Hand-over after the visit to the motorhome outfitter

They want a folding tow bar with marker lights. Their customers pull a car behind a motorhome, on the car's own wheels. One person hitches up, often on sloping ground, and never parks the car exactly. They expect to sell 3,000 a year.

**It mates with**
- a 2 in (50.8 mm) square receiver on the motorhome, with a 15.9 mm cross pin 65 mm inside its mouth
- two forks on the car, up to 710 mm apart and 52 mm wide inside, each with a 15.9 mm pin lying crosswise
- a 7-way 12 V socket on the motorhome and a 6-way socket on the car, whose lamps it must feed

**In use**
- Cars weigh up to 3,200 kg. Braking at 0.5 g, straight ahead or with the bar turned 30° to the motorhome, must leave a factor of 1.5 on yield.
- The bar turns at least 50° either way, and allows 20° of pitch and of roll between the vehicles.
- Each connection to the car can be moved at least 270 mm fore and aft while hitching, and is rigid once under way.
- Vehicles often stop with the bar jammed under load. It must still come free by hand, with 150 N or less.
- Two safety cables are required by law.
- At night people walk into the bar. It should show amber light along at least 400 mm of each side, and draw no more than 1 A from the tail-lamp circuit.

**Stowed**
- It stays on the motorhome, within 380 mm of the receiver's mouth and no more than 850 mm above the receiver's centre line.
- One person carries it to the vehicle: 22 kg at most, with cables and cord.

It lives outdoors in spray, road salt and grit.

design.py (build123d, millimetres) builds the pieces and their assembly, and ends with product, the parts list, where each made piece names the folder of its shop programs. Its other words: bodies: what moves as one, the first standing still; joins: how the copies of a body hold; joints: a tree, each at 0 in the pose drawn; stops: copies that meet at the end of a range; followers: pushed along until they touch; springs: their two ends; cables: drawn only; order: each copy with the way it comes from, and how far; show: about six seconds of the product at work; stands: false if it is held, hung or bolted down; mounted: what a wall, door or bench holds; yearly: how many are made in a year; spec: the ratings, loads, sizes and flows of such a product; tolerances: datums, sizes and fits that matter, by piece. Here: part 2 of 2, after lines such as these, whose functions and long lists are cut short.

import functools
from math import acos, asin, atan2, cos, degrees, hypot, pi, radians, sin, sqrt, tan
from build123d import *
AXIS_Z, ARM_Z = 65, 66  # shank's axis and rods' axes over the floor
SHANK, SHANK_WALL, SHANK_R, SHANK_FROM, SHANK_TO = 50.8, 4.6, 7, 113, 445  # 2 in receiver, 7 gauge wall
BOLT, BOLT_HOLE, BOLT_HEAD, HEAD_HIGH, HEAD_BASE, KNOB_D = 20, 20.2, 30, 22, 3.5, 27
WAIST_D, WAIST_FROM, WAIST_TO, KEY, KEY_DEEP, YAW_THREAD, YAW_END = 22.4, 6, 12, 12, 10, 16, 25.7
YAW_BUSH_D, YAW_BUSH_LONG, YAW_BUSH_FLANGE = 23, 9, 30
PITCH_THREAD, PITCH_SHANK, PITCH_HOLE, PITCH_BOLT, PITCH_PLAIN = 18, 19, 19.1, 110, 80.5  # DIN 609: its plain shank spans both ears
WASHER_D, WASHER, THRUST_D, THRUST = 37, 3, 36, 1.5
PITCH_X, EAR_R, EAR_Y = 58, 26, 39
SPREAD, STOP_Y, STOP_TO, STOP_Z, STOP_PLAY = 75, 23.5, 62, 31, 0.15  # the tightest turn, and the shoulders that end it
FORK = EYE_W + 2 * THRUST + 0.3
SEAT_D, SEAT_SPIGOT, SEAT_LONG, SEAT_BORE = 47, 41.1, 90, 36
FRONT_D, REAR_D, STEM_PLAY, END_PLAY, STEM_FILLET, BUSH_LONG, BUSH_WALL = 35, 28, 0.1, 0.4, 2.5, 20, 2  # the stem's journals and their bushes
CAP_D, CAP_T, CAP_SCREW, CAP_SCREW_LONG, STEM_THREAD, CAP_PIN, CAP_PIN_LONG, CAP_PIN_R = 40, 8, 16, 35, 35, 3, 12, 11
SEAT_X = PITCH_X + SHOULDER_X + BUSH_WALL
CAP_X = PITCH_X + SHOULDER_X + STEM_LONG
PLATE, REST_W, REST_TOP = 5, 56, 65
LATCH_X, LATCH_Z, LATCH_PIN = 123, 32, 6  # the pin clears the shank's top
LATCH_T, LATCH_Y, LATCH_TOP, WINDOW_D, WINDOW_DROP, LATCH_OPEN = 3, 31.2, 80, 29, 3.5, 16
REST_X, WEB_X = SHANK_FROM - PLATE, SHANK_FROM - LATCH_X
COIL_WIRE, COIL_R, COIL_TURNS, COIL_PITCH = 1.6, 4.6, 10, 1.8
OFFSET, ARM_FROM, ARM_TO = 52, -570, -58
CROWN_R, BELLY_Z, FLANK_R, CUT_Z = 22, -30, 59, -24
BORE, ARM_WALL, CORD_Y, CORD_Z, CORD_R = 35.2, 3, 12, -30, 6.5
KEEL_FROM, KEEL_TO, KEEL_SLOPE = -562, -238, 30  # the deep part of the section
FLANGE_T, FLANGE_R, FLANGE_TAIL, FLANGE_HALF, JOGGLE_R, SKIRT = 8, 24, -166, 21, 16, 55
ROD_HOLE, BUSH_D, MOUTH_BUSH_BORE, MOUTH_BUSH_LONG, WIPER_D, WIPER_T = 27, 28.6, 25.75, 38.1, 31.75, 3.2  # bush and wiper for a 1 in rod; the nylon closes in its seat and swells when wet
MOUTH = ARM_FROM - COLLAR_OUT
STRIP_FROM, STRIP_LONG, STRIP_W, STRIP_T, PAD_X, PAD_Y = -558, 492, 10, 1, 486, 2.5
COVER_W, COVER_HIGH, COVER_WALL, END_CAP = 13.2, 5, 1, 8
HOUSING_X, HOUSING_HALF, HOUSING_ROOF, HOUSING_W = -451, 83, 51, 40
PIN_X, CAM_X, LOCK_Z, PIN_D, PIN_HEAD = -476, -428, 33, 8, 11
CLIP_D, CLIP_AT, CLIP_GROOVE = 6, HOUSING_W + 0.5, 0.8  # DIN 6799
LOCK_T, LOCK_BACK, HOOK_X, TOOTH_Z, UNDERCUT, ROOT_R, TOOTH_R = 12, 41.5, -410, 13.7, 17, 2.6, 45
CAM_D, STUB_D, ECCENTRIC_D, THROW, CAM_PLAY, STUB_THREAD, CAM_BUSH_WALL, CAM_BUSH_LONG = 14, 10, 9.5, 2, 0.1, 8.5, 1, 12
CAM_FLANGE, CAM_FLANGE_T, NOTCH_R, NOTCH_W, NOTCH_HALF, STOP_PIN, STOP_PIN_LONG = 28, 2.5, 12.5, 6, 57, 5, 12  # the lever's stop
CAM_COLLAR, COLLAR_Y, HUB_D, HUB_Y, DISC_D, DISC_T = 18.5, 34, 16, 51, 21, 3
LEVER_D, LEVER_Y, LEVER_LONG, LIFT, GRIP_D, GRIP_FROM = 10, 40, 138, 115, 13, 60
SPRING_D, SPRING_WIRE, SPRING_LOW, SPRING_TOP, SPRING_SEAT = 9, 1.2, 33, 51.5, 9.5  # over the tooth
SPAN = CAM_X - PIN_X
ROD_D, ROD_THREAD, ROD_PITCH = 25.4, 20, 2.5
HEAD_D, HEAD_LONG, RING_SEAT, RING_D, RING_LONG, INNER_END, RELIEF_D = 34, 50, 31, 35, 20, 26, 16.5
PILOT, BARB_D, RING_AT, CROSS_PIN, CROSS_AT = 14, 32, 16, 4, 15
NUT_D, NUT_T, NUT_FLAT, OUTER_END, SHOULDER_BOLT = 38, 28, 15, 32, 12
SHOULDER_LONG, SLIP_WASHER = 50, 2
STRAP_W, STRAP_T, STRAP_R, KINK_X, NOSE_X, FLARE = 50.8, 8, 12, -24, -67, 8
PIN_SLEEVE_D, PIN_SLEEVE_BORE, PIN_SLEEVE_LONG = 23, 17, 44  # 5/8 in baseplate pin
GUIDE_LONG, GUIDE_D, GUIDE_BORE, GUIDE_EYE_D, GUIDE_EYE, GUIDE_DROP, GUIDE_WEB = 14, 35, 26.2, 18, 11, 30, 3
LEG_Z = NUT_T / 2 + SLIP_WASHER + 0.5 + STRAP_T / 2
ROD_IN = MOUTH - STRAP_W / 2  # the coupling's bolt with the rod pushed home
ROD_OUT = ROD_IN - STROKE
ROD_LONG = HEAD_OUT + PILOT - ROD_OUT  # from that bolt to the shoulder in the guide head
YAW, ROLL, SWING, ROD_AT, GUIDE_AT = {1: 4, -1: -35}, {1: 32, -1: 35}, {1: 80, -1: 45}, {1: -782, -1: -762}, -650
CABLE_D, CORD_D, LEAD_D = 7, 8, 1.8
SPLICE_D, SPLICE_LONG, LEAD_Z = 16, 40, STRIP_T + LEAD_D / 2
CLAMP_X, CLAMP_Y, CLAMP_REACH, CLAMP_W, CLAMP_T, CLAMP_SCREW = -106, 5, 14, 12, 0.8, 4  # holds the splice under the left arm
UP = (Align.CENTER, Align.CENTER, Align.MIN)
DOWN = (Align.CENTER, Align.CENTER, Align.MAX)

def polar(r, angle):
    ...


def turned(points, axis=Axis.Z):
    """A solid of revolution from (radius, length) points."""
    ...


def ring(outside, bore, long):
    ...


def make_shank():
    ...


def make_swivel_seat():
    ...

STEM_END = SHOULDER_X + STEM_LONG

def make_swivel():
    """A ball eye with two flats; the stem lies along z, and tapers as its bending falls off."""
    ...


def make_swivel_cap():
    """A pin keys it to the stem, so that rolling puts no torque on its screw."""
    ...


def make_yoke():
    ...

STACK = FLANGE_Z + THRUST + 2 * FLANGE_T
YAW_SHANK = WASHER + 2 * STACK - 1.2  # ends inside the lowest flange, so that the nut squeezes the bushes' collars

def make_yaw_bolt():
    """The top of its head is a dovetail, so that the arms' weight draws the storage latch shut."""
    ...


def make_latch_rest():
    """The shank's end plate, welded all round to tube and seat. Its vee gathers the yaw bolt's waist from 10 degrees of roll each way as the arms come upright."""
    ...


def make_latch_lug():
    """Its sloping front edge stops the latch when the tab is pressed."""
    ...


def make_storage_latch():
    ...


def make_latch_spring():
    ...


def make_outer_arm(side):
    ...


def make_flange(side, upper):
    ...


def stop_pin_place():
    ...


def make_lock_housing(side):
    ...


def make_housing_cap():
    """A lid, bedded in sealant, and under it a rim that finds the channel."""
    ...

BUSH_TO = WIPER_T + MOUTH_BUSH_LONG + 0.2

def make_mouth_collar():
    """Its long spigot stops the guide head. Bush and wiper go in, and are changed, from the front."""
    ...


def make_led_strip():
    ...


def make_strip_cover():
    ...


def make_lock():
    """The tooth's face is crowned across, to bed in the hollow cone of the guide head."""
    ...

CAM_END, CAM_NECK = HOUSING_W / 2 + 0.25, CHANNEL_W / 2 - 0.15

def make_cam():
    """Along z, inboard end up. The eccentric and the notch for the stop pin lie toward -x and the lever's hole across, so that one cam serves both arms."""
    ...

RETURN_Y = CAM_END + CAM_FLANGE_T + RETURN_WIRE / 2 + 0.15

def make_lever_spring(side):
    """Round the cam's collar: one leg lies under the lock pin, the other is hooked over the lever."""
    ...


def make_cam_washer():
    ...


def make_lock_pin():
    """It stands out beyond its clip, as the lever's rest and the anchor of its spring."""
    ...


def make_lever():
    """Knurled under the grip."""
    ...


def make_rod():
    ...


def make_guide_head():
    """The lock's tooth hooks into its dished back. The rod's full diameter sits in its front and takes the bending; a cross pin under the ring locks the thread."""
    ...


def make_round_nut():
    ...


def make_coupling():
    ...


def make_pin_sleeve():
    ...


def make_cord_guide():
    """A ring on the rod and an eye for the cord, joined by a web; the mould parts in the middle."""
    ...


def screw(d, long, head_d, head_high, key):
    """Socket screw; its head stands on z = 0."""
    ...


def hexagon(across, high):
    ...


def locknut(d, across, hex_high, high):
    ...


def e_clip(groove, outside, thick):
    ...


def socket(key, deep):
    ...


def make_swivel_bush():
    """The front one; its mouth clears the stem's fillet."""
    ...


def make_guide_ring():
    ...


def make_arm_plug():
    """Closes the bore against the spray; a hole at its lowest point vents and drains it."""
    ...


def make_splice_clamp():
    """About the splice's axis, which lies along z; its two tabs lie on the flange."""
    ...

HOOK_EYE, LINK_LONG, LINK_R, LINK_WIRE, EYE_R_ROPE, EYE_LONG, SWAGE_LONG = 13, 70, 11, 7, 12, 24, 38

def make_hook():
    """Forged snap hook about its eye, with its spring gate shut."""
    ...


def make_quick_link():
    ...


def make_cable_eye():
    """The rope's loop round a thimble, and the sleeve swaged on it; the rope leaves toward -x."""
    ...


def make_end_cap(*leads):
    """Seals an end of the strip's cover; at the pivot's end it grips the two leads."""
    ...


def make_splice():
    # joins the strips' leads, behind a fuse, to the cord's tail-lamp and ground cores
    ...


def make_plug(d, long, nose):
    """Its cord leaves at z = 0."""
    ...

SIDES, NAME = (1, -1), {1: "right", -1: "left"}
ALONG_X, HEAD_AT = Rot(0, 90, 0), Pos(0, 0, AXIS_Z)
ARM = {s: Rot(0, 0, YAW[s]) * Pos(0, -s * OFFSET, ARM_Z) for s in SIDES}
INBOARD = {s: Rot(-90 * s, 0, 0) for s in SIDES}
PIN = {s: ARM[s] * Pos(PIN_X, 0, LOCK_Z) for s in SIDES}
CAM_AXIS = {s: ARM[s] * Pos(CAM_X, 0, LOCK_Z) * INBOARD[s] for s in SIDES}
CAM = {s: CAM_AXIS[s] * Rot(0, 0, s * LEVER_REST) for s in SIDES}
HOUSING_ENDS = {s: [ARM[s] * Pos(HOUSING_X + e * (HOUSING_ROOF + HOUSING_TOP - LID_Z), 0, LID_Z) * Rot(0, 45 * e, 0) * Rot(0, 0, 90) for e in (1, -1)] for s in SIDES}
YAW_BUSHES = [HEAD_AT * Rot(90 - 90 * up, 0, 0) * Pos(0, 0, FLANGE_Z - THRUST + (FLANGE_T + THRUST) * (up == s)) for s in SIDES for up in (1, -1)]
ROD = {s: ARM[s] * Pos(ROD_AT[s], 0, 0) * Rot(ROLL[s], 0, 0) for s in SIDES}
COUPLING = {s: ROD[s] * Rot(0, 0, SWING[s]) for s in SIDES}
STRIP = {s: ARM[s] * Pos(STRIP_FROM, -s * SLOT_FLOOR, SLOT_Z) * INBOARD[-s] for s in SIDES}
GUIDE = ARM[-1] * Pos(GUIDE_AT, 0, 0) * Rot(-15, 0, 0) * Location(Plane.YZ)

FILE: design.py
PITCH, LATCH = HEAD_AT * Pos(PITCH_X, 0, 0) * Rot(90, 0, 0), HEAD_AT * Pos(LATCH_X, 0, LATCH_Z)
LATCH_AXIS, LATCH_OUT = LATCH * Rot(-90, 0, 0), LATCH_Y + LATCH_T
LEG_OUT, FLIP = LEG_Z + STRAP_T / 2, Rot(180, 0, 0)

EYES = [Pos(x, y, 15) * Rot(0, 0, a) * Rot(r, 0, 0) for x, y, a, r in ((-638, -110, 210, 0), (-722, 397, 176, 0), (48, -192, 214, 90), (-10, 348, -45, 90))]
EYE_MIDDLE, LINK_PLAY = Pos(SWAGE_LONG + EYE_LONG, 0, 0), Pos(4.6, 0, 0)
LINKS = [eye * EYE_MIDDLE * Rot(0, 0, a) * LINK_PLAY * Rot(90, 0, 0) for eye, a in zip(EYES, (30, 112))]
BOWS = [link * Pos(LINK_LONG, 0, 0) for link in LINKS] + [eye * EYE_MIDDLE * Pos(EYE_R_ROPE, 0, 0) for eye in EYES[2:]]
HOOKS = [bow * Rot(-90, 0, 0) * Rot(0, 0, a) * LINK_PLAY * Rot(0, 5.5, 0) * Rot(r, 0, 0) for bow, a, r in zip(BOWS, (-36, -50, -12, 62), (172, 180, 180, 0))]
PLUGS = [Pos(-208, -2, 16) * Rot(0, 0, 84) * ALONG_X, Pos(262, 74, 20) * ALONG_X]
CLAMP = ARM[-1] * Pos(CLAMP_X, CLAMP_Y, CUT_Z - FLANGE_T)
SPLICE = CLAMP * Pos(-8 - CLAMP_W / 2, CLAMP_REACH, -CLAMP_T - SPLICE_D / 2)


def at(place, *point):
    return [round(v, 3) for v in (place * Pos(*point)).position]


def way(place, *direction):
    return [round(v, 6) for v in (place * Pos(*direction)).position - place.position]


if __name__ == "__main__":
    thrust, stop_x, stop_z = ring(THRUST_D, BOLT + 0.25, THRUST), *stop_pin_place()
    yaw_bush = ring(YAW_BUSH_D + 0.08, BOLT + 0.1, YAW_BUSH_LONG) + ring(YAW_BUSH_FLANGE, BOLT + 0.1, THRUST)
    pitch_bolt = hexagon(27, 11.5) + Cylinder(PITCH_SHANK / 2, PITCH_PLAIN, align=DOWN) + Cylinder(PITCH_THREAD / 2, PITCH_BOLT, align=DOWN)
    cam_bush = lambda d: ring(d + 2 * CAM_BUSH_WALL + 0.08, d, CAM_BUSH_LONG)
    lock_pin, disc = make_lock_pin(), make_cam_washer()
    disc_screw = turned([(0, 0), (5.6, 0), (2.5, -3.1), (2.5, -10), (0, -10)]) - socket(3, 2.2)
    set_screw = Cylinder(3, 6, align=DOWN) - socket(3, 2.5)
    grip = Cylinder(GRIP_D / 2, LEVER_LONG - GRIP_FROM + 1.5, align=UP)
    grip = fillet(grip.edges().sort_by(Axis.Z)[-1], 3) - Cylinder((LEVER_D - 0.5) / 2, LEVER_LONG - GRIP_FROM, align=UP)
    shoulder_bolt = screw(SHOULDER_BOLT, SHOULDER_LONG, 18, 4.5, 6) + Cylinder(5, SHOULDER_LONG + 16, align=DOWN)
    lug, collar, cap, rod, head, guide_ring = make_latch_lug(), make_mouth_collar(), make_housing_cap(), make_rod(), make_guide_head(), make_guide_ring()
    lock, cam, lever, round_nut, coupling, hook, eye = make_lock(), make_cam(), make_lever(), make_round_nut(), make_coupling(), make_hook(), make_cable_eye()
    assembly = Compound(children=[
        HEAD_AT * make_shank(),  # Shank-1
        HEAD_AT * Pos(SEAT_X, 0, 0) * ALONG_X * make_swivel_seat(),  # Swivel seat-1
        HEAD_AT * Pos(SEAT_X - BUSH_WALL, 0, 0) * ALONG_X * make_swivel_bush(),  # Swivel bush-1
        HEAD_AT * Pos(SEAT_X + SEAT_LONG - BUSH_LONG, 0, 0) * ALONG_X * ring(REAR_D + 2 * BUSH_WALL + 0.06, REAR_D, BUSH_LONG),  # Rear bush-1
        HEAD_AT * Pos(CAP_X - BUSH_WALL, 0, 0) * ALONG_X * ring(CAP_D, REAR_D + 0.2, BUSH_WALL),  # Swivel washer-1
        HEAD_AT * Pos(PITCH_X, 0, 0) * ALONG_X * make_swivel(),  # Swivel-1
        HEAD_AT * Pos(CAP_X, 0, 0) * ALONG_X * make_swivel_cap(),  # Swivel cap-1
        HEAD_AT * Pos(CAP_X - CAP_PIN_LONG / 2, 0, -CAP_PIN_R) * ALONG_X * Cylinder(CAP_PIN / 2, CAP_PIN_LONG, align=UP),  # Cap pin-1
        HEAD_AT * Pos(CAP_X + CAP_T, 0, 0) * ALONG_X * screw(CAP_SCREW, CAP_SCREW_LONG, 24, 16, 14),  # Cap screw-1
        HEAD_AT * Pos(REST_X, 0, 0) * Location(Plane.YZ) * make_latch_rest(),  # Latch rest-1
        *[LATCH * Pos(0, y, 0) * Rot(90, 0, 0) * lug for y in (-SHANK / 2, SHANK / 2 + PLATE)],  # Latch lug
        LATCH * make_storage_latch(),  # Storage latch-1
        LATCH_AXIS * Pos(0, 0, -COIL_PITCH * COIL_TURNS / 2) * make_latch_spring(),  # Latch spring-1
        LATCH_AXIS * Pos(0, 0, -LATCH_OUT - 1.6) * ring(18, 6.4, 1.6),  # Latch washer-1
        LATCH_AXIS * Pos(0, 0, -LATCH_OUT - 1.6) * FLIP * screw(LATCH_PIN, 80, 10, 6, 5),  # Latch screw-1
        LATCH_AXIS * Pos(0, 0, LATCH_OUT + 0.3) * locknut(LATCH_PIN, 10, 5.2, 7),  # Latch nut-1
        HEAD_AT * make_yoke(),  # Yoke-1
        PITCH * Pos(0, 0, EAR_Y + WASHER) * pitch_bolt,  # Pitch bolt-1
        HEAD_AT * Pos(0, 0, STACK + WASHER) * make_yaw_bolt(),  # Yaw bolt-1
        *[PITCH * Pos(0, 0, z) * ring(34, PITCH_SHANK + 1, WASHER) for z in (EAR_Y, -EAR_Y - WASHER)],  # Pitch washer
        PITCH * FLIP * Pos(0, 0, EAR_Y + WASHER) * locknut(PITCH_THREAD, 27, 13, 18.5),  # Pitch nut-1
        HEAD_AT * Pos(0, 0, STACK) * ring(WASHER_D, BOLT + 1, WASHER),  # Yaw washer-1
        HEAD_AT * FLIP * Pos(0, 0, STACK) * ring(30, YAW_THREAD + 1, WASHER),  # Yaw nut washer-1
        HEAD_AT * FLIP * Pos(0, 0, STACK + WASHER) * locknut(YAW_THREAD, 24, 10.5, 16),  # Yaw nut-1
        *[PITCH * Pos(0, 0, s * (FORK - THRUST) / 2 - THRUST / 2) * thrust for s in (1, -1)],  # Thrust washer
        *[place * yaw_bush for place in YAW_BUSHES],  # Yaw bush
        ARM[1] * make_outer_arm(1),  # Right arm-1
        ARM[-1] * make_outer_arm(-1),  # Left arm-1
        ARM[1] * make_flange(1, True),  # Right upper flange-1
        ARM[1] * make_flange(1, False),  # Right lower flange-1
        ARM[-1] * make_flange(-1, True),  # Left upper flange-1
        ARM[-1] * make_flange(-1, False),  # Left lower flange-1
        ARM[1] * make_lock_housing(1),  # Right lock housing-1
        ARM[-1] * make_lock_housing(-1),  # Left lock housing-1
        *[ARM[s] * Pos(MOUTH, 0, 0) * ALONG_X * collar for s in SIDES],  # Mouth collar
        *[ARM[s] * Pos(MOUTH + BUSH_TO - MOUTH_BUSH_LONG, 0, 0) * ALONG_X * ring(BUSH_D + 0.08, MOUTH_BUSH_BORE, MOUTH_BUSH_LONG) for s in SIDES],  # Mouth bush
        *[ARM[s] * Pos(MOUTH, 0, 0) * ALONG_X * ring(WIPER_D + 0.2, ROD_D - 0.6, WIPER_T) for s in SIDES],  # Wiper
        *[ARM[s] * Pos(ARM_TO, 0, 0) * make_arm_plug() for s in SIDES],  # Arm plug
        *[place * cap for s in SIDES for place in HOUSING_ENDS[s]],  # Housing cap
        *[STRIP[s] * make_led_strip() for s in SIDES],  # LED strip
        *[STRIP[s] * make_strip_cover() for s in SIDES],  # Strip cover
        *[STRIP[s] * Pos(-END_CAP, 0, 0) * make_end_cap() for s in SIDES],  # Strip end cap
        *[STRIP[s] * Pos(STRIP_LONG, 0, 0) * make_end_cap(PAD_Y, -PAD_Y) for s in SIDES],  # Lead grommet
        *[PIN[s] * Rot(90, 0, 0) * lock for s in SIDES],  # Lock
        *[ARM[s] * Pos(HOOK_X, 0, SPRING_LOW) * ring(SPRING_D, SPRING_D - 2 * SPRING_WIRE, SPRING_TOP - SPRING_LOW) for s in SIDES],  # Lock spring
        *[PIN[s] * INBOARD[s] * Pos(0, 0, -HOUSING_W / 2) * lock_pin for s in SIDES],  # Lock pin
        *[PIN[s] * INBOARD[s] * Pos(0, 0, CLIP_AT - HOUSING_W / 2) * e_clip(CLIP_D, 12, 0.7) for s in SIDES],  # Lock clip
        *[CAM[s] * Rot(0, 0, -90 * s) * cam for s in SIDES],  # Cam
        *[CAM[s] * Pos(0, 0, HOUSING_W / 2 - CAM_BUSH_LONG) * cam_bush(CAM_D) for s in SIDES],  # Cam bush
        *[CAM[s] * Pos(0, 0, -HOUSING_W / 2) * cam_bush(STUB_D) for s in SIDES],  # Stub bush
        *[ARM[s] * Pos(stop_x, s * (HOUSING_W / 2 + CAM_FLANGE_T - STOP_PIN_LONG), stop_z) * INBOARD[s] * Cylinder(STOP_PIN / 2, STOP_PIN_LONG, align=UP) for s in SIDES],  # Stop pin
        CAM_AXIS[1] * Pos(0, 0, RETURN_Y) * make_lever_spring(1),  # Right lever spring-1
        CAM_AXIS[-1] * Pos(0, 0, RETURN_Y) * make_lever_spring(-1),  # Left lever spring-1
        *[CAM[s] * FLIP * Pos(0, 0, CAM_END) * disc for s in SIDES],  # Cam washer

        *[CAM[s] * FLIP * Pos(0, 0, CAM_END + DISC_T) * disc_screw for s in SIDES],  # Cam screw
        *[CAM[s] * Pos(HUB_D / 2, 0, LEVER_Y) * Rot(0, -90, 0) * lever for s in SIDES],  # Lever
        *[CAM[s] * Pos(0, 0, LEVER_Y + LEVER_D / 2 + 6) * set_screw for s in SIDES],  # Set screw
        *[CAM[s] * Pos(-GRIP_FROM, 0, LEVER_Y) * Rot(0, -90, 0) * grip for s in SIDES],  # Grip
        *[ROD[s] * rod for s in SIDES],  # Rod
        *[ROD[s] * Pos(ROD_LONG - PILOT, 0, 0) * ALONG_X * head for s in SIDES],  # Guide head
        *[ROD[s] * Pos(ROD_LONG + CROSS_AT, 0, -15) * Cylinder(CROSS_PIN / 2, 30, align=UP) for s in SIDES],  # Cross pin
        *[ROD[s] * Pos(ROD_LONG - PILOT + RING_AT + 0.15, 0, 0) * ALONG_X * guide_ring for s in SIDES],  # Guide ring
        *[ROD[s] * round_nut for s in SIDES],  # Round nut
        *[COUPLING[s] * coupling for s in SIDES],  # Coupling
        *[COUPLING[s] * Pos(NOSE_X + (STRAP_T + PIN_SLEEVE_D) / 2, PIN_SLEEVE_LONG / 2, 0) * Rot(90, 0, 0) * make_pin_sleeve() for s in SIDES],  # Pin sleeve
        *[ROD[s] * Pos(0, 0, z) * ring(20, SHOULDER_BOLT + 0.5, SLIP_WASHER) for s in SIDES for z in (NUT_T / 2, -NUT_T / 2 - SLIP_WASHER)],  # Coupling washer
        *[ROD[s] * Pos(0, 0, LEG_OUT) * shoulder_bolt for s in SIDES],  # Shoulder bolt
        *[ROD[s] * FLIP * Pos(0, 0, SHOULDER_LONG - LEG_OUT) * locknut(10, 16, 8.4, 11.4) for s in SIDES],  # Coupling nut
        GUIDE * make_cord_guide(),  # Cord guide-1
        *[place * eye for place in EYES],  # Cable eye
        *[place * make_quick_link() for place in LINKS],  # Quick link
        *[place * hook for place in HOOKS],  # Hook
        PLUGS[0] * make_plug(32, 85, 30),  # Car plug-1
        PLUGS[1] * make_plug(40, 100, 35),  # Motorhome plug-1
        SPLICE * make_splice(),  # Splice connector-1
        SPLICE * Pos(8 + CLAMP_W / 2, 0, 0) * Location(Plane.YZ) * make_splice_clamp(),  # Splice clamp-1
        CLAMP * FLIP * Pos(0, 0, 2 * CLAMP_T) * screw(CLAMP_SCREW, 8, 7, 4, 3),  # Clamp screw-1
    ])


def cable(d, finish, *points):
    """Points are (body, place) or (body, place, direction); without one it follows its neighbours."""
    spots = [Vector(*p[1]) for p in points]
    ahead = lambda k: (spots[min(k + 1, len(spots) - 1)] - spots[max(k - 1, 0)]).normalized()
    return {"d": d, "finish": finish, "through": [[p[0], list(p[1]), list(p[2] if len(p) > 2 else ahead(k))] for k, p in enumerate(points)]}


def on(body, *points):
    return [(body, p) for p in points]


def coil(body, place, r, pitch, turns):
    """About the place's z axis, from its x axis; a negative number of turns runs clockwise."""
    hand = 1 if turns > 0 else -1
    return [(body, at(place, *polar(r, hand * 60 * k), pitch * k / 6), way(place, *polar(1, hand * (60 * k + 90)), pitch / (2 * pi * r))) for k in range(round(abs(turns) * 6) + 1)]


def channel(s, y, z, *xs):
    return [(f"{NAME[s]} arm", at(ARM[s], x, s * y, z), way(ARM[s], 1, 0, 0)) for x in xs]


def lead(s, y, finish):
    """From a strip's pad, out of the end of the slot and under the arms to the splice in the cord."""
    body, end = f"{NAME[s]} arm", ARM_TO - STRIP_FROM
    own = [(body, at(STRIP[s], PAD_X, y, LEAD_Z), way(STRIP[s], 1, 0, 0)), (body, at(STRIP[s], end + 2, y, LEAD_Z), way(STRIP[s], 1, 0, 0))]
    slack = coil("yoke", Pos(-40, y / 2 - 10, AXIS_Z - 8) * Rot(-90, 0, 0), 8, 5, 4)  # for the arms' full spread
    across = [("yoke", (-40, -45, AXIS_Z - 12 + y)), *slack, ("yoke", (-30, 40, AXIS_Z - 12 + y)), ("left arm", at(ARM[-1], ARM_TO + 16, 26, -12 + y))]
    return cable(LEAD_D, finish, *own, *across * (s > 0), ("left arm", at(ARM[-1], ARM_TO - 4, 38 + y, -28 + s)), ("left arm", at(SPLICE, 27 + s + y, SPLICE_D / 2 - 1, 0), way(SPLICE, 0, -1, 0)))


def made(material, finish, **more):
    return {"material": material, "finish": finish, **more}


def bought(name, finish, *threads, **more):
    return {"bought": name, "finish": finish, **({"threads": list(threads)} if threads else {}), **more}


def thread(male, d, pitch, start, end, axis=2):
    return {"male": male, "d": d, "pitch": pitch, "from": [start * (k == axis) for k in range(3)], "to": [end * (k == axis) for k in range(3)]}


def put(copy, place=Location(), *direction, travel=0, **more):
    return {"put": [copy], **({"from": way(place, *direction), "travel": travel} if travel else {}), **more}


def hinge(name, on, moves, place, axis, **more):
    return {"name": name, "type": "hinge", "on": on, "moves": moves, "at": at(place, 0, 0, 0), "axis": way(place, *axis), **more}


BLACK, MATT, ZINC, STAINLESS = "#141416 paint", "#26262a paint", "zinc steel", "stainless steel"
ALUMINIUM, STEEL, HARD, ACETAL = "aluminium 6061-T6", "structural steel S355", "stainless steel 420", "acetal (POM)"
FLANGE_PLATE = "aluminium 6061-T4"  # pressed and welded in this temper, then aged to T6 with the arm
BRONZE, POLYAMIDE = "phosphor bronze", "PA6-GF30"  # bearing grades
CABLE_Y, CABLE_Z, KEEL = 6, -42, (KEEL_FROM + KEEL_SLOPE / 2, KEEL_TO - KEEL_SLOPE / 2)
CABLE_COIL_R, CABLE_TURNS = 36, -4.4  # the safety cables are a pair of one length, so that they share the load
CLOSED, PITCH_RANGE, SWING_STOP, LOCK_LIFT = 0.25, [-103.6, 90], 135, 3.9  # where the pieces meet
GUIDE_RANGE = [ROD_AT[-1] + STRAP_W / 2 + GUIDE_LONG / 2 - GUIDE_AT, MOUTH - GUIDE_LONG / 2 - GUIDE_AT]
SLIDE = {s: [ROD_OUT - ROD_AT[s], ROD_IN - ROD_AT[s] - GUIDE_LONG * (s < 0)] for s in SIDES}
YAW_OUT = {s: s * SPREAD - YAW[s] for s in SIDES}
YAW_RANGE = {s: sorted([YAW_OUT[s], -s * (SPREAD + CLOSED) - YAW[s]]) for s in SIDES}  # from the yoke to the other arm in its tightest turn
ARM_PULL, TURN = 8900, 30
LOCK_TORQUE = 120000  # N mm, the mean of friction and undercut at a tooth that carries this
STRAIGHT = {"right coupling": -SWING[1], "left coupling": -SWING[-1], "left car hook.turn": -110}
CABLE_UNIT = "safety cable fittings 8000 lb: swaged eye, quick link and forged snap hook"

pieces = {
    # weldable fine-grain steel: 460 MPa yield in the shank's wall, 430 in the seat's 47 mm bar
    "Shank": made("structural steel S460NH", BLACK), "Swivel seat": made("structural steel S460N", BLACK), "Swivel cap": made("steel C45", ZINC),
    "Swivel": made("alloy steel 42CrMo4", ZINC, threads=[thread(False, CAP_SCREW, 2, STEM_END, STEM_END - STEM_THREAD)]),
    "Yaw bolt": made("alloy steel 42CrMo4", ZINC, threads=[thread(True, YAW_THREAD, 2, -YAW_SHANK - 3, -YAW_SHANK - YAW_END)]),
    "Yoke": made("steel C45", MATT), "Latch rest": made(STEEL, BLACK), "Latch lug": made(STEEL, BLACK), "Storage latch": made(STEEL, BLACK),
    "Latch spring": made("stainless spring steel 301", STAINLESS),
    **{f"{side} {piece}": made(material, MATT) for side in ("Right", "Left") for piece, material in
       (("arm", ALUMINIUM), ("lock housing", ALUMINIUM), ("upper flange", FLANGE_PLATE), ("lower flange", FLANGE_PLATE))},
    **{f"{side} lever spring": made("stainless spring steel 301", STAINLESS) for side in ("Right", "Left")},
    "Mouth collar": made(ALUMINIUM, MATT), "Housing cap": made("ASA", "#26262a plastic"),
    "LED strip": made("FR4", "black plastic"), "Strip cover": made("PC", "clear"), "Cord guide": made("PA6", "black plastic"),
    "Lock": made(HARD, STAINLESS), "Lock spring": made("stainless steel 304", STAINLESS), "Lever": made("alloy steel 42CrMo4", ZINC),
    "Lock pin": made(HARD, STAINLESS), "Cam washer": made("stainless steel 304", STAINLESS),
    "Cam": made(HARD, STAINLESS, threads=[thread(False, 5, 0.8, -CAM_END, STUB_THREAD - CAM_END), thread(False, 6, 1, HUB_Y, LEVER_Y + LEVER_D / 2 - 1)]),
    # the rod is strain-hardened bar (ASTM A276 condition B), 550 MPa yield or more
    "Rod": made("stainless steel 304", STAINLESS, threads=[thread(True, ROD_THREAD, ROD_PITCH, NUT_FLAT - 4, NUT_FLAT - OUTER_END, 0), thread(True, ROD_THREAD, ROD_PITCH, ROD_LONG + 4, ROD_LONG + INNER_END, 0)]),
    "Guide head": made(HARD, STAINLESS, threads=[thread(False, ROD_THREAD, ROD_PITCH, PILOT, PILOT + INNER_END + 1)]),
    "Round nut": made("steel C45", "blackened steel", threads=[thread(False, ROD_THREAD, ROD_PITCH, NUT_FLAT, -NUT_D / 2, 0)]),
    "Coupling": made(STEEL, BLACK), "Pin sleeve": made(STEEL, BLACK),
}
pieces["Left lower flange"]["threads"] = [{"male": False, "d": CLAMP_SCREW, "pitch": 0.7, "from": [CLAMP_X, CLAMP_Y, CUT_Z - FLANGE_T], "to": [CLAMP_X, CLAMP_Y, CUT_Z]}]
for name, piece in pieces.items():
    piece["folder"] = name.lower().replace(" ", "_")
pieces |= {
    "Swivel bush": bought("wrapped CuSn8 flanged bush 35 x 39 x 20, flange 47 x 2, 120 MPa", "bronze", material=BRONZE), "Rear bush": bought("wrapped CuSn8 bush 28 x 32 x 20, 120 MPa", "bronze", material=BRONZE),
    "Swivel washer": bought("CuSn8 thrust washer 28 x 40 x 2, 120 MPa", "bronze", material=BRONZE), "Cap screw": bought("ISO4762 M16x35", ZINC), "Cap pin": bought("ISO2338 3x12", STAINLESS),
    "Pitch bolt": bought("DIN609 fitted bolt M18x110 class 10.9", ZINC, thread(True, PITCH_THREAD, 2.5, -PITCH_PLAIN, -PITCH_BOLT), material="alloy steel 42CrMo4"),
    "Pitch washer": bought("ISO7091 washer 20 x 34 x 3", ZINC, material="steel"), "Pitch nut": bought("DIN985 M18 nylon-insert locknut", ZINC, thread(False, PITCH_THREAD, 2.5, 0, 18.5), material="steel"),
    "Yaw bush": bought("dry-running polyamide flanged bush 20 x 23 x 9, flange 30 x 1.5, 80 MPa", "black plastic", material=POLYAMIDE),
    "Cam bush": bought("dry-running polyamide bush 14 x 16 x 12", "black plastic", material=POLYAMIDE), "Stub bush": bought("dry-running polyamide bush 10 x 12 x 12", "black plastic", material=POLYAMIDE),
    "Mouth bush": bought(f"self-lubricating nylon bush 1 x 1 1/8 x 1 1/2 in, free bore {MOUTH_BUSH_BORE}", "black plastic", material="PA6"), "Guide ring": bought("acetal piston wear ring 31 x 35 x 20", "white plastic", material=ACETAL),
    "Wiper": bought("press-in rod wiper 1 x 1 1/4 x 1/8 in", "black rubber", material="rubber NBR"), "Arm plug": bought("vented tube plug for a 35 bore", "black plastic", material="LDPE"),
    "Stop pin": bought("ISO2338 5x12", STAINLESS), "Splice clamp": bought("DIN3016 P-clip 16 x 12", STAINLESS, material="stainless steel 304"), "Clamp screw": bought("ISO4762 M4x8", STAINLESS),
    "Yaw washer": bought("ISO7089 M20", "brass"),
    "Yaw nut washer": bought("ISO7089 M16", ZINC), "Yaw nut": bought("DIN985 M16 nylon-insert locknut", ZINC, thread(False, YAW_THREAD, 2, 0, 16), material="steel"),
    "Thrust washer": bought("acetal thrust washer 20 x 36 x 1.5", "black plastic", material=ACETAL), "Coupling washer": bought("acetal thrust washer 12.5 x 20 x 2", "black plastic", material=ACETAL),
    "Latch washer": bought("DIN9021 washer M6", "blackened steel", material="steel"), "Latch screw": bought("ISO4762 M6x80", STAINLESS), "Latch nut": bought("ISO7040 M6", STAINLESS),
    "Lock clip": bought("DIN6799 6", STAINLESS), "Cam screw": bought("ISO10642 M5x10", STAINLESS), "Set screw": bought("ISO4026 M6x6", STAINLESS),
    "Grip": bought("push-on rubber grip, bore 9.5 x 78", "black rubber", material="rubber EPDM"), "Cross pin": bought("ISO2338 4x30", STAINLESS),
    "Shoulder bolt": bought("low-head shoulder screw 12 x 50, M10, class 12.9, zinc flake", ZINC, thread(True, 10, 1.5, -SHOULDER_LONG, -SHOULDER_LONG - 16), material="alloy steel 42CrMo4"),
    "Coupling nut": bought("ISO7040 M10", ZINC),
    **{name: bought(CABLE_UNIT, ZINC, material="steel") for name in ("Cable eye", "Quick link", "Hook")},
    "Car plug": bought("6-way round trailer plug 12 V", "black plastic", grams=90), "Motorhome plug": bought("7-way blade trailer plug 12 V", "black plastic", grams=130),
    "Splice connector": bought("sealed tap connector for 6-core trailer cord, 12 V 10 A, with a 2 A fuse in the tap", "black plastic", grams=15),
    "Strip end cap": bought("silicone end cap for a 10 mm LED strip", "black rubber", material="silicone"),
    "Lead grommet": bought("silicone end cap with two lead holes for a 10 mm LED strip", "black rubber", material="silicone"),
}

bodies = {"shank": ["Shank-1"], "swivel": ["Swivel-1", "Swivel washer-1", "Swivel cap-1", "Cap pin-1", "Cap screw-1"], "latch": ["Storage latch-1"],
          "yoke": ["Yoke-1", "Pitch bolt-1", "Pitch washer-1", "Pitch washer-2", "Pitch nut-1", "Yaw bolt-1", "Yaw washer-1", "Yaw nut washer-1", "Yaw nut-1", "Thrust washer-1", "Thrust washer-2"],
          "cord guide": ["Cord guide-1"]}
joins = [[piece, "Shank-1", "weld"] for piece in ("Swivel seat-1", "Latch rest-1", "Latch lug-1", "Latch lug-2")] + [["Swivel seat-1", "Latch rest-1", "weld"]]  # MIG fillets, and two plug welds on the seat, with a filler to match S460
joins += [[bush, "Swivel seat-1", "press"] for bush in ("Swivel bush-1", "Rear bush-1")] + [["Cap pin-1", "Swivel cap-1", "press"], ["Splice clamp-1", "Splice connector-1", "clamp"]]
joins += [["Cap screw-1", "Swivel-1", "glue"]]  # threadlocker
joints = [hinge("roll", "shank", "swivel", HEAD_AT * Pos(SHANK_FROM, 0, 0), (1, 0, 0), lifted=True, holds_by="hand"),
          hinge("pitch", "swivel", "yoke", PITCH, (0, 0, -1), range=PITCH_RANGE, lifted=True, holds_by="hand"),
          hinge("latch", "shank", "latch", LATCH, (0, 1, 0), range=[0, LATCH_OPEN])]
stops = [{"joint": "pitch", "at": PITCH_RANGE[0], "between": ["Left lower flange-1", "Swivel seat-1"]}, {"joint": "pitch", "at": PITCH_RANGE[1], "between": ["Yaw bolt-1", "Latch rest-1"]},
         {"joint": "latch", "at": 0, "between": ["Storage latch-1", "Latch rest-1"]}, {"joint": "latch", "at": LATCH_OPEN, "between": ["Storage latch-1", "Latch lug-1"]}]
followers = [{"joint": "latch", "between": ["Storage latch-1", "Yaw bolt-1"], "toward": -1}]
springs = [{"copy": "Latch spring-1", "from": ["shank", at(LATCH, 15, -10, -6)], "to": ["latch", at(LATCH, -6.5, 10, 8)]}]
order = []

for k, s in enumerate(SIDES, 1):
    side, arm, rod_at, cam_at = NAME[s], ARM[s], ROD[s], CAM[s]
    own = lambda *names: [f"{side.title()} {name}-1" if name.islower() else f"{name}-{k}" for name in names]
    tube, upper, lower, housing, lever_spring = own("arm", "upper flange", "lower flange", "lock housing", "lever spring")
    washers, bushes, caps = ([f"{name}-{2 * k - 1}", f"{name}-{2 * k}"] for name in ("Coupling washer", "Yaw bush", "Housing cap"))
    bodies |= {f"{side} arm": [tube, upper, lower, housing, lever_spring, *bushes, *caps, *own("Mouth collar", "Mouth bush", "Wiper", "Arm plug", "LED strip", "Strip cover", "Strip end cap", "Lead grommet"),
                               *own("Lock spring", "Lock pin", "Lock clip", "Cam bush", "Stub bush", "Stop pin"), *["Splice connector-1", "Splice clamp-1", "Clamp screw-1"] * (s < 0)],
               f"{side} lever": own("Cam", "Cam washer", "Cam screw", "Lever", "Set screw", "Grip"), f"{side} lock": own("Lock"),
               f"{side} rod": own("Rod", "Guide head", "Cross pin", "Guide ring", "Round nut") + washers, f"{side} coupling": own("Coupling", "Pin sleeve", "Shoulder bolt", "Coupling nut")}
    joins += [[piece, tube, "weld"] for piece in (upper, lower, housing, *own("Mouth collar"))]  # TIG fillets, in a jig that spaces the flanges
    joins += [[*own("Pin sleeve", "Coupling"), "weld"], [*own("Grip", "Lever"), "press"]]
    joins += [[*own("Guide ring", "Guide head"), "snap"]]  # over the head's nose
    joins += [[piece, housing, "press"] for piece in own("Cam bush", "Stub bush", "Stop pin")] + [[*own(piece, "Mouth collar"), "press"] for piece in ("Mouth bush", "Wiper")]
    joins += [[bushes[0], upper, "press"], [bushes[1], lower, "press"], [*own("Arm plug", "arm"), "press"]]
    joins += [[*own(piece, "Cam"), "glue"] for piece in ("Cam screw", "Set screw")]  # threadlocker
    joins += [[piece, tube, "glue"] for piece in own("LED strip", "Strip cover", "Strip end cap", "Lead grommet")] + [[copy, housing, "glue"] for copy in caps]  # sealant
    joints += [hinge(f"{side} yaw", "yoke", f"{side} arm", HEAD_AT, (0, 0, 1), range=YAW_RANGE[s], after=STRAIGHT | {f"{NAME[-s]} yaw": YAW_OUT[-s]}, lifted=True, holds_by=["Yaw washer-1", upper] if s > 0 else ["Yaw nut washer-1", lower]),
               hinge(f"{side} lever", f"{side} arm", f"{side} lever", arm * Pos(CAM_X, 0, LOCK_Z), (0, 1, 0), range=[0, LIFT]),
               hinge(f"{side} lock", f"{side} arm", f"{side} lock", PIN[s], (0, -1, 0), range=[0, LOCK_LIFT]),
               hinge(f"{side} rod", f"{side} arm", f"{side} rod", arm * Pos(MOUTH, 0, 0), (1, 0, 0), type="turn-slide", range=SLIDE[s], after={f"{side} lever": LIFT} | {f"{side} coupling": -SWING[s]} | ({"cord guide.slide": GUIDE_RANGE[0]} if s < 0 else {}), lifted=True, holds_by="hand"),
               hinge(f"{side} coupling", f"{side} rod", f"{side} coupling", rod_at, (0, 0, 1), range=[-SWING_STOP - SWING[s], SWING_STOP - SWING[s]], lifted=True, holds_by="hand")]
    stops += [{"joint": f"{side} lever", "at": 0, "between": own("Lever", "Lock pin")}, {"joint": f"{side} lever", "at": LIFT, "between": own("Cam", "Stop pin")},
              {"joint": f"{side} yaw", "at": YAW_OUT[s], "between": [upper, "Yoke-1"]},
              {"joint": f"{side} rod.slide", "at": SLIDE[s][0], "between": own("Guide head", "Mouth collar")},
              {"joint": f"{side} rod.slide", "at": SLIDE[s][1], "between": ["Coupling-1" if s > 0 else "Cord guide-1", f"Mouth collar-{k}"]}]
    followers += [{"joint": f"{side} lock", "between": own("Lock", "Cam", "Guide head", "Guide ring"), "toward": -1}]
    springs += [{"copy": f"Lock spring-{k}", "from": [f"{side} lock", at(arm, HOOK_X, 0, SPRING_LOW)], "to": [f"{side} arm", at(arm, HOOK_X, 0, SPRING_TOP)]},
                {"copy": lever_spring, "from": [f"{side} arm", at(CAM_AXIS[s], -SPAN, s * 5, RETURN_Y)], "to": [f"{side} lever", at(cam_at, -27, -s * 6, LEVER_Y)]}]
    along_the_channel = lambda rise: [way(arm, 0, 0, rise), way(arm, 125, 0, 0)]
    order += [{"group": f"{side} rod", "steps": [put(f"Guide head-{k}"), put(f"Rod-{k}", arm, -1, 0, 0, travel=50), put(f"Cross pin-{k}", rod_at, 0, 0, 1, travel=35), put(f"Guide ring-{k}", arm, -1, 0, 0, travel=550)]},
              {"group": f"{side} coupling", "steps": [put(f"Coupling-{k}"), put(f"Pin sleeve-{k}", COUPLING[s], 0, 1, 0, travel=55)]},
              {"group": f"{side} arm", "steps": [
                  put(tube), put(upper, arm, 0, 0, 1, travel=30), put(lower, arm, 0, 0, -1, travel=30), put(housing, arm, 0, 0, 1, travel=30), put(f"Mouth collar-{k}", arm, -1, 0, 0, travel=115),
                  put(bushes[0], arm, 0, 0, -1, travel=12), put(bushes[1], arm, 0, 0, 1, travel=12), put(f"Mouth bush-{k}", arm, -1, 0, 0, travel=50),
                  put(f"Cam bush-{k}", cam_at, 0, 0, 1, travel=15), put(f"Stub bush-{k}", cam_at, 0, 0, -1, travel=15), put(f"Stop pin-{k}", cam_at, 0, 0, 1, travel=15),
                  put(f"Lock-{k}", path=along_the_channel(8.6)),  # it lies low in the arm's opening while its spring goes in, and is lifted for the cam
                  put(f"Lock spring-{k}", path=along_the_channel(-1.2), aside={f"Lock-{k}": [0, 0, -3.3]}), put(f"Cam-{k}", cam_at, 0, 0, 1, travel=50, aside={f"Lock-{k}": [0, 0, 2.5]}),
                  put(f"Lock pin-{k}", cam_at, 0, 0, -1, travel=70), put(f"Lock clip-{k}", arm, -1, 0, 0, travel=15),
                  put(f"Cam washer-{k}", cam_at, 0, 0, -1, travel=15), put(f"Cam screw-{k}", cam_at, 0, 0, -1, travel=15), put(lever_spring, cam_at, 0, 0, 1, travel=35),
                  put(f"Lever-{k}", cam_at, -1, 0, 0, travel=45), put(f"Set screw-{k}", cam_at, 0, 0, 1, travel=12), put(f"Grip-{k}", cam_at, -1, 0, 0, travel=85),
                  put(f"@{side} rod", arm, 1, 0, 0, travel=840), put(f"Wiper-{k}", arm, -1, 0, 0, travel=210), put(f"Arm plug-{k}", arm, 1, 0, 0, travel=20),
                  *[put(copy, end, 0, 0, 1, travel=10) for copy, end in zip(caps, HOUSING_ENDS[s])],
                  *[put("Cord guide-1", arm, -1, 0, 0, travel=170)] * (s < 0), put(f"Round nut-{k}", arm, -1, 0, 0, travel=45),
                  put(washers[0], rod_at, 0, 0, 1, travel=10), put(washers[1], rod_at, 0, 0, -1, travel=10), put(f"@{side} coupling", COUPLING[s], -1, 0, 0, travel=60),
                  put(f"Shoulder bolt-{k}", rod_at, 0, 0, 1, travel=70), put(f"Coupling nut-{k}", rod_at, 0, 0, -1, travel=20),
                  *[put(piece, arm, 1, 0, 0, travel=520) for piece in own("Strip end cap", "LED strip", "Strip cover", "Lead grommet")]]}]
joints += [hinge("cord guide", "left rod", "cord guide", GUIDE, (0, 0, 1), type="turn-slide", range=GUIDE_RANGE, after={"left coupling": -SWING[-1]}, holds_by="hand")]
stops += [{"joint": "cord guide.slide", "at": end, "between": ["Cord guide-1", piece]} for end, piece in zip(GUIDE_RANGE, ("Coupling-2", "Mouth collar-2"))]
HANGING = {"right car hook": ("right arm", EYES[0], ["Cable eye-1", "Quick link-1", "Hook-1"]), "left car hook": ("left arm", EYES[1], ["Cable eye-2", "Quick link-2", "Hook-2"]),
           "right hitch hook": ("right arm", EYES[2], ["Cable eye-3", "Hook-3"]), "left hitch hook": ("left arm", EYES[3], ["Cable eye-4", "Hook-4"]),
           "car plug": ("yoke", PLUGS[0], ["Car plug-1"]), "motorhome plug": ("shank", PLUGS[1], ["Motorhome plug-1"])}
for name, (carrier, place, copies) in HANGING.items():  # each hangs on its cable alone
    bodies[name] = copies
    joints += [hinge(name, carrier, name, place, (0, 0, 1), type="ball", slack=True)]
joins += [[f"Cable eye-{k}", f"Quick link-{k}" if k < 3 else f"Hook-{k}", "linked"] for k in (1, 2, 3, 4)] + [[f"Quick link-{k}", f"Hook-{k}", "linked"] for k in (1, 2)]
order += [
    put("Shank-1"), put("Latch rest-1", HEAD_AT, -1, 0, 0, travel=20), put("Swivel seat-1", HEAD_AT, -1, 0, 0, travel=80),
    put("Latch lug-1", HEAD_AT, 0, -1, 0, travel=20), put("Latch lug-2", HEAD_AT, 0, 1, 0, travel=20),
    put("Rear bush-1", HEAD_AT, -1, 0, 0, travel=100), put("Swivel bush-1", HEAD_AT, -1, 0, 0, travel=30), put("Swivel-1", HEAD_AT, -1, 0, 0, travel=100), put("Swivel washer-1", HEAD_AT, 1, 0, 0, travel=280),
    {"group": "cap", "steps": [put("Swivel cap-1"), put("Cap pin-1", HEAD_AT, -1, 0, 0, travel=10)]}, put("@cap", HEAD_AT, 1, 0, 0, travel=280), put("Cap screw-1", HEAD_AT, 1, 0, 0, travel=300),
    put("Latch spring-1", HEAD_AT, 0, 0, 1, travel=40), put("Storage latch-1", HEAD_AT, 0, 0, 1, travel=50), put("Latch washer-1", HEAD_AT, 0, -1, 0, travel=10),
    put("Latch screw-1", HEAD_AT, 0, -1, 0, travel=85), put("Latch nut-1", HEAD_AT, 0, 1, 0, travel=15),
    put("Yoke-1", HEAD_AT, -1, 0, 0, travel=60), put("Thrust washer-1", HEAD_AT, 0, 0, 1, travel=50), put("Thrust washer-2", HEAD_AT, 0, 0, 1, travel=50),
    put("Pitch washer-1", PITCH, 0, 0, 1, travel=10), put("Pitch bolt-1", PITCH, 0, 0, 1, travel=115), put("Pitch washer-2", PITCH, 0, 0, -1, travel=30), put("Pitch nut-1", PITCH, 0, 0, -1, travel=30),
    put("@left arm", ARM[-1], -1, 1, 0, travel=90), put("@right arm", ARM[1], -1, -1, 0, travel=90),
    put("Yaw washer-1", HEAD_AT, 0, 0, 1, travel=10), put("Yaw bolt-1", HEAD_AT, 0, 0, 1, travel=110), put("Yaw nut washer-1", HEAD_AT, 0, 0, -1, travel=30), put("Yaw nut-1", HEAD_AT, 0, 0, -1, travel=30),
    {"group": "splice", "steps": [put("Splice connector-1"), put("Splice clamp-1", SPLICE, -1, 0, 0, travel=25)]}, put("@splice", CLAMP, 0, 0, -1, travel=10), put("Clamp screw-1", CLAMP, 0, 0, -1, travel=10),
    *[{"put": [f"Cable eye-{k}", f"Hook-{k}", *[f"Quick link-{k}"] * (k < 3)], "from": [0, -1 if k % 2 else 1, 0], "travel": 40} for k in (1, 2, 3, 4)],
    {"put": ["Car plug-1", "Motorhome plug-1"], "from": [0, 1, 0], "travel": 40}]

ends = [(name, at(eye, 0, 0, 0), way(eye, 1 if k > 1 else -1, 0, 0)) for k, (name, eye) in enumerate(zip(HANGING, EYES))]
product = {
    "name": "Folding lighted tow bar", "yearly": 3000, "pieces": pieces, "bodies": bodies, "joins": joins, "joints": joints, "stops": stops,
    "followers": followers, "springs": springs, "order": order, "stands": False, "mounted": ["Shank-1"],
    "tolerances": {"together": [["Rod", "Guide head"]]},  # the cross pin's hole is reamed through both, with the thread drawn tight
    "cables": [  # they slide in the arms' channels and the cord guide; each point is fast to the nearest body
        cable(CABLE_D, "black rubber", ends[0], *channel(1, CABLE_Y, CABLE_Z, *KEEL), *on("right arm", (-137, -38, 10), (-50, -50, 8)), *coil("right arm", Pos(82, -102, 8) * Rot(0, 0, 90), CABLE_COIL_R, 7.2, CABLE_TURNS), ends[2]),
        cable(CABLE_D, "black rubber", ends[1], *on("left arm", (-620, 412, 8), (-530, 404, 10)), *channel(-1, CABLE_Y, CABLE_Z, *KEEL), *on("left arm", (-150, 166, 12), (-122, 172, 14)),
              *coil("left arm", Pos(-110, 222, 40) * ALONG_X * Rot(0, 0, -90), CABLE_COIL_R, 13, CABLE_TURNS), *on("left arm", (-45, 335, 28)), ends[3]),
        cable(CORD_D, "#a3162e rubber", ("car plug", at(PLUGS[0], 0, 0, 0), way(PLUGS[0], 0, 0, -1)), *on("yoke", (-232, -26, 10), (-300, -12, 4), (-420, 8, 4), (-590, 4, 4), (-661, 18, 5), (-704, 62, 4), (-725, 145, 4)), *on("left arm", (-668, 355, 25), (-605, 412, 31)),
              ("cord guide", at(GUIDE, 0, -GUIDE_DROP, 0), way(GUIDE, 0, 0, 1)), *channel(-1, -CORD_Y, CORD_Z, KEEL_FROM, KEEL_TO - 10), *channel(-1, -16, CORD_Z - 8, FLANGE_TAIL), ("left arm", at(SPLICE, 0, 0, 0), way(SPLICE, 1, 0, 0))),
        cable(CORD_D, "#a3162e rubber", ("left arm", at(SPLICE, SPLICE_LONG, 0, 0), way(SPLICE, 1, 0, 0)), *on("shank", (8, 115, 10)), *coil("shank", Pos(22, 155, 24) * ALONG_X, 20, 21, 10), *on("shank", (248, 135, 6), (245, 82, 16)), ("motorhome plug", at(PLUGS[1], 0, 0, 0), (1, 0, 0))),
        *[lead(s, y, finish) for s in SIDES for y, finish in ((PAD_Y, "#4a2a18 plastic"), (-PAD_Y, "black plastic"))]],
    "show": [{"light": True, "seconds": 0.5},
             {"move": {"right rod.slide": SLIDE[1][0], "left rod.slide": SLIDE[-1][0], **STRAIGHT}, "seconds": 1.5},
             {"move": {"right lever": LIFT, "left lever": LIFT}, "seconds": 0.6},
             {"move": {"right rod.slide": SLIDE[1][1], "left rod.slide": SLIDE[-1][1], "cord guide.slide": GUIDE_RANGE[0]}, "seconds": 1.2},
             {"move": {"right lever": 0, "left lever": 0, "right yaw": -YAW[1], "left yaw": -YAW[-1]}, "seconds": 1},
             {"move": {"pitch": PITCH_RANGE[1]}, "seconds": 1.5}],
    "spec": {"use": "vehicle, outdoor", "volts": 12, "watts": 6.9, "grams": 19550,  # with hooks and plugs
             "work": [{"drive": "right lever", "by": "hand", "out": "right lock", "travel": 3.7, "newtons": LOCK_TORQUE}],
             # the left arm carries the same as the right
             "loads": [{"on": "Yaw bolt-1", "newtons": 2 * ARM_PULL, "way": [-1, 0, 0], "at": at(HEAD_AT, 0, 0, 0)},
                       {"on": "Yoke-1", "newtons": 2 * ARM_PULL, "way": [*polar(1, 180 - TURN), 0], "at": at(HEAD_AT, 0, 0, 0)},
                       {"on": "Mouth collar-1", "newtons": ARM_PULL, "way": way(ARM[1], -1, 0, 0)},
                       {"on": "Lock-1", "newtons": ARM_PULL, "way": way(ARM[1], 1, 0, 0), "at": at(ARM[1], HOOK_X, 0, TOOTH_Z + 2)}]},
}
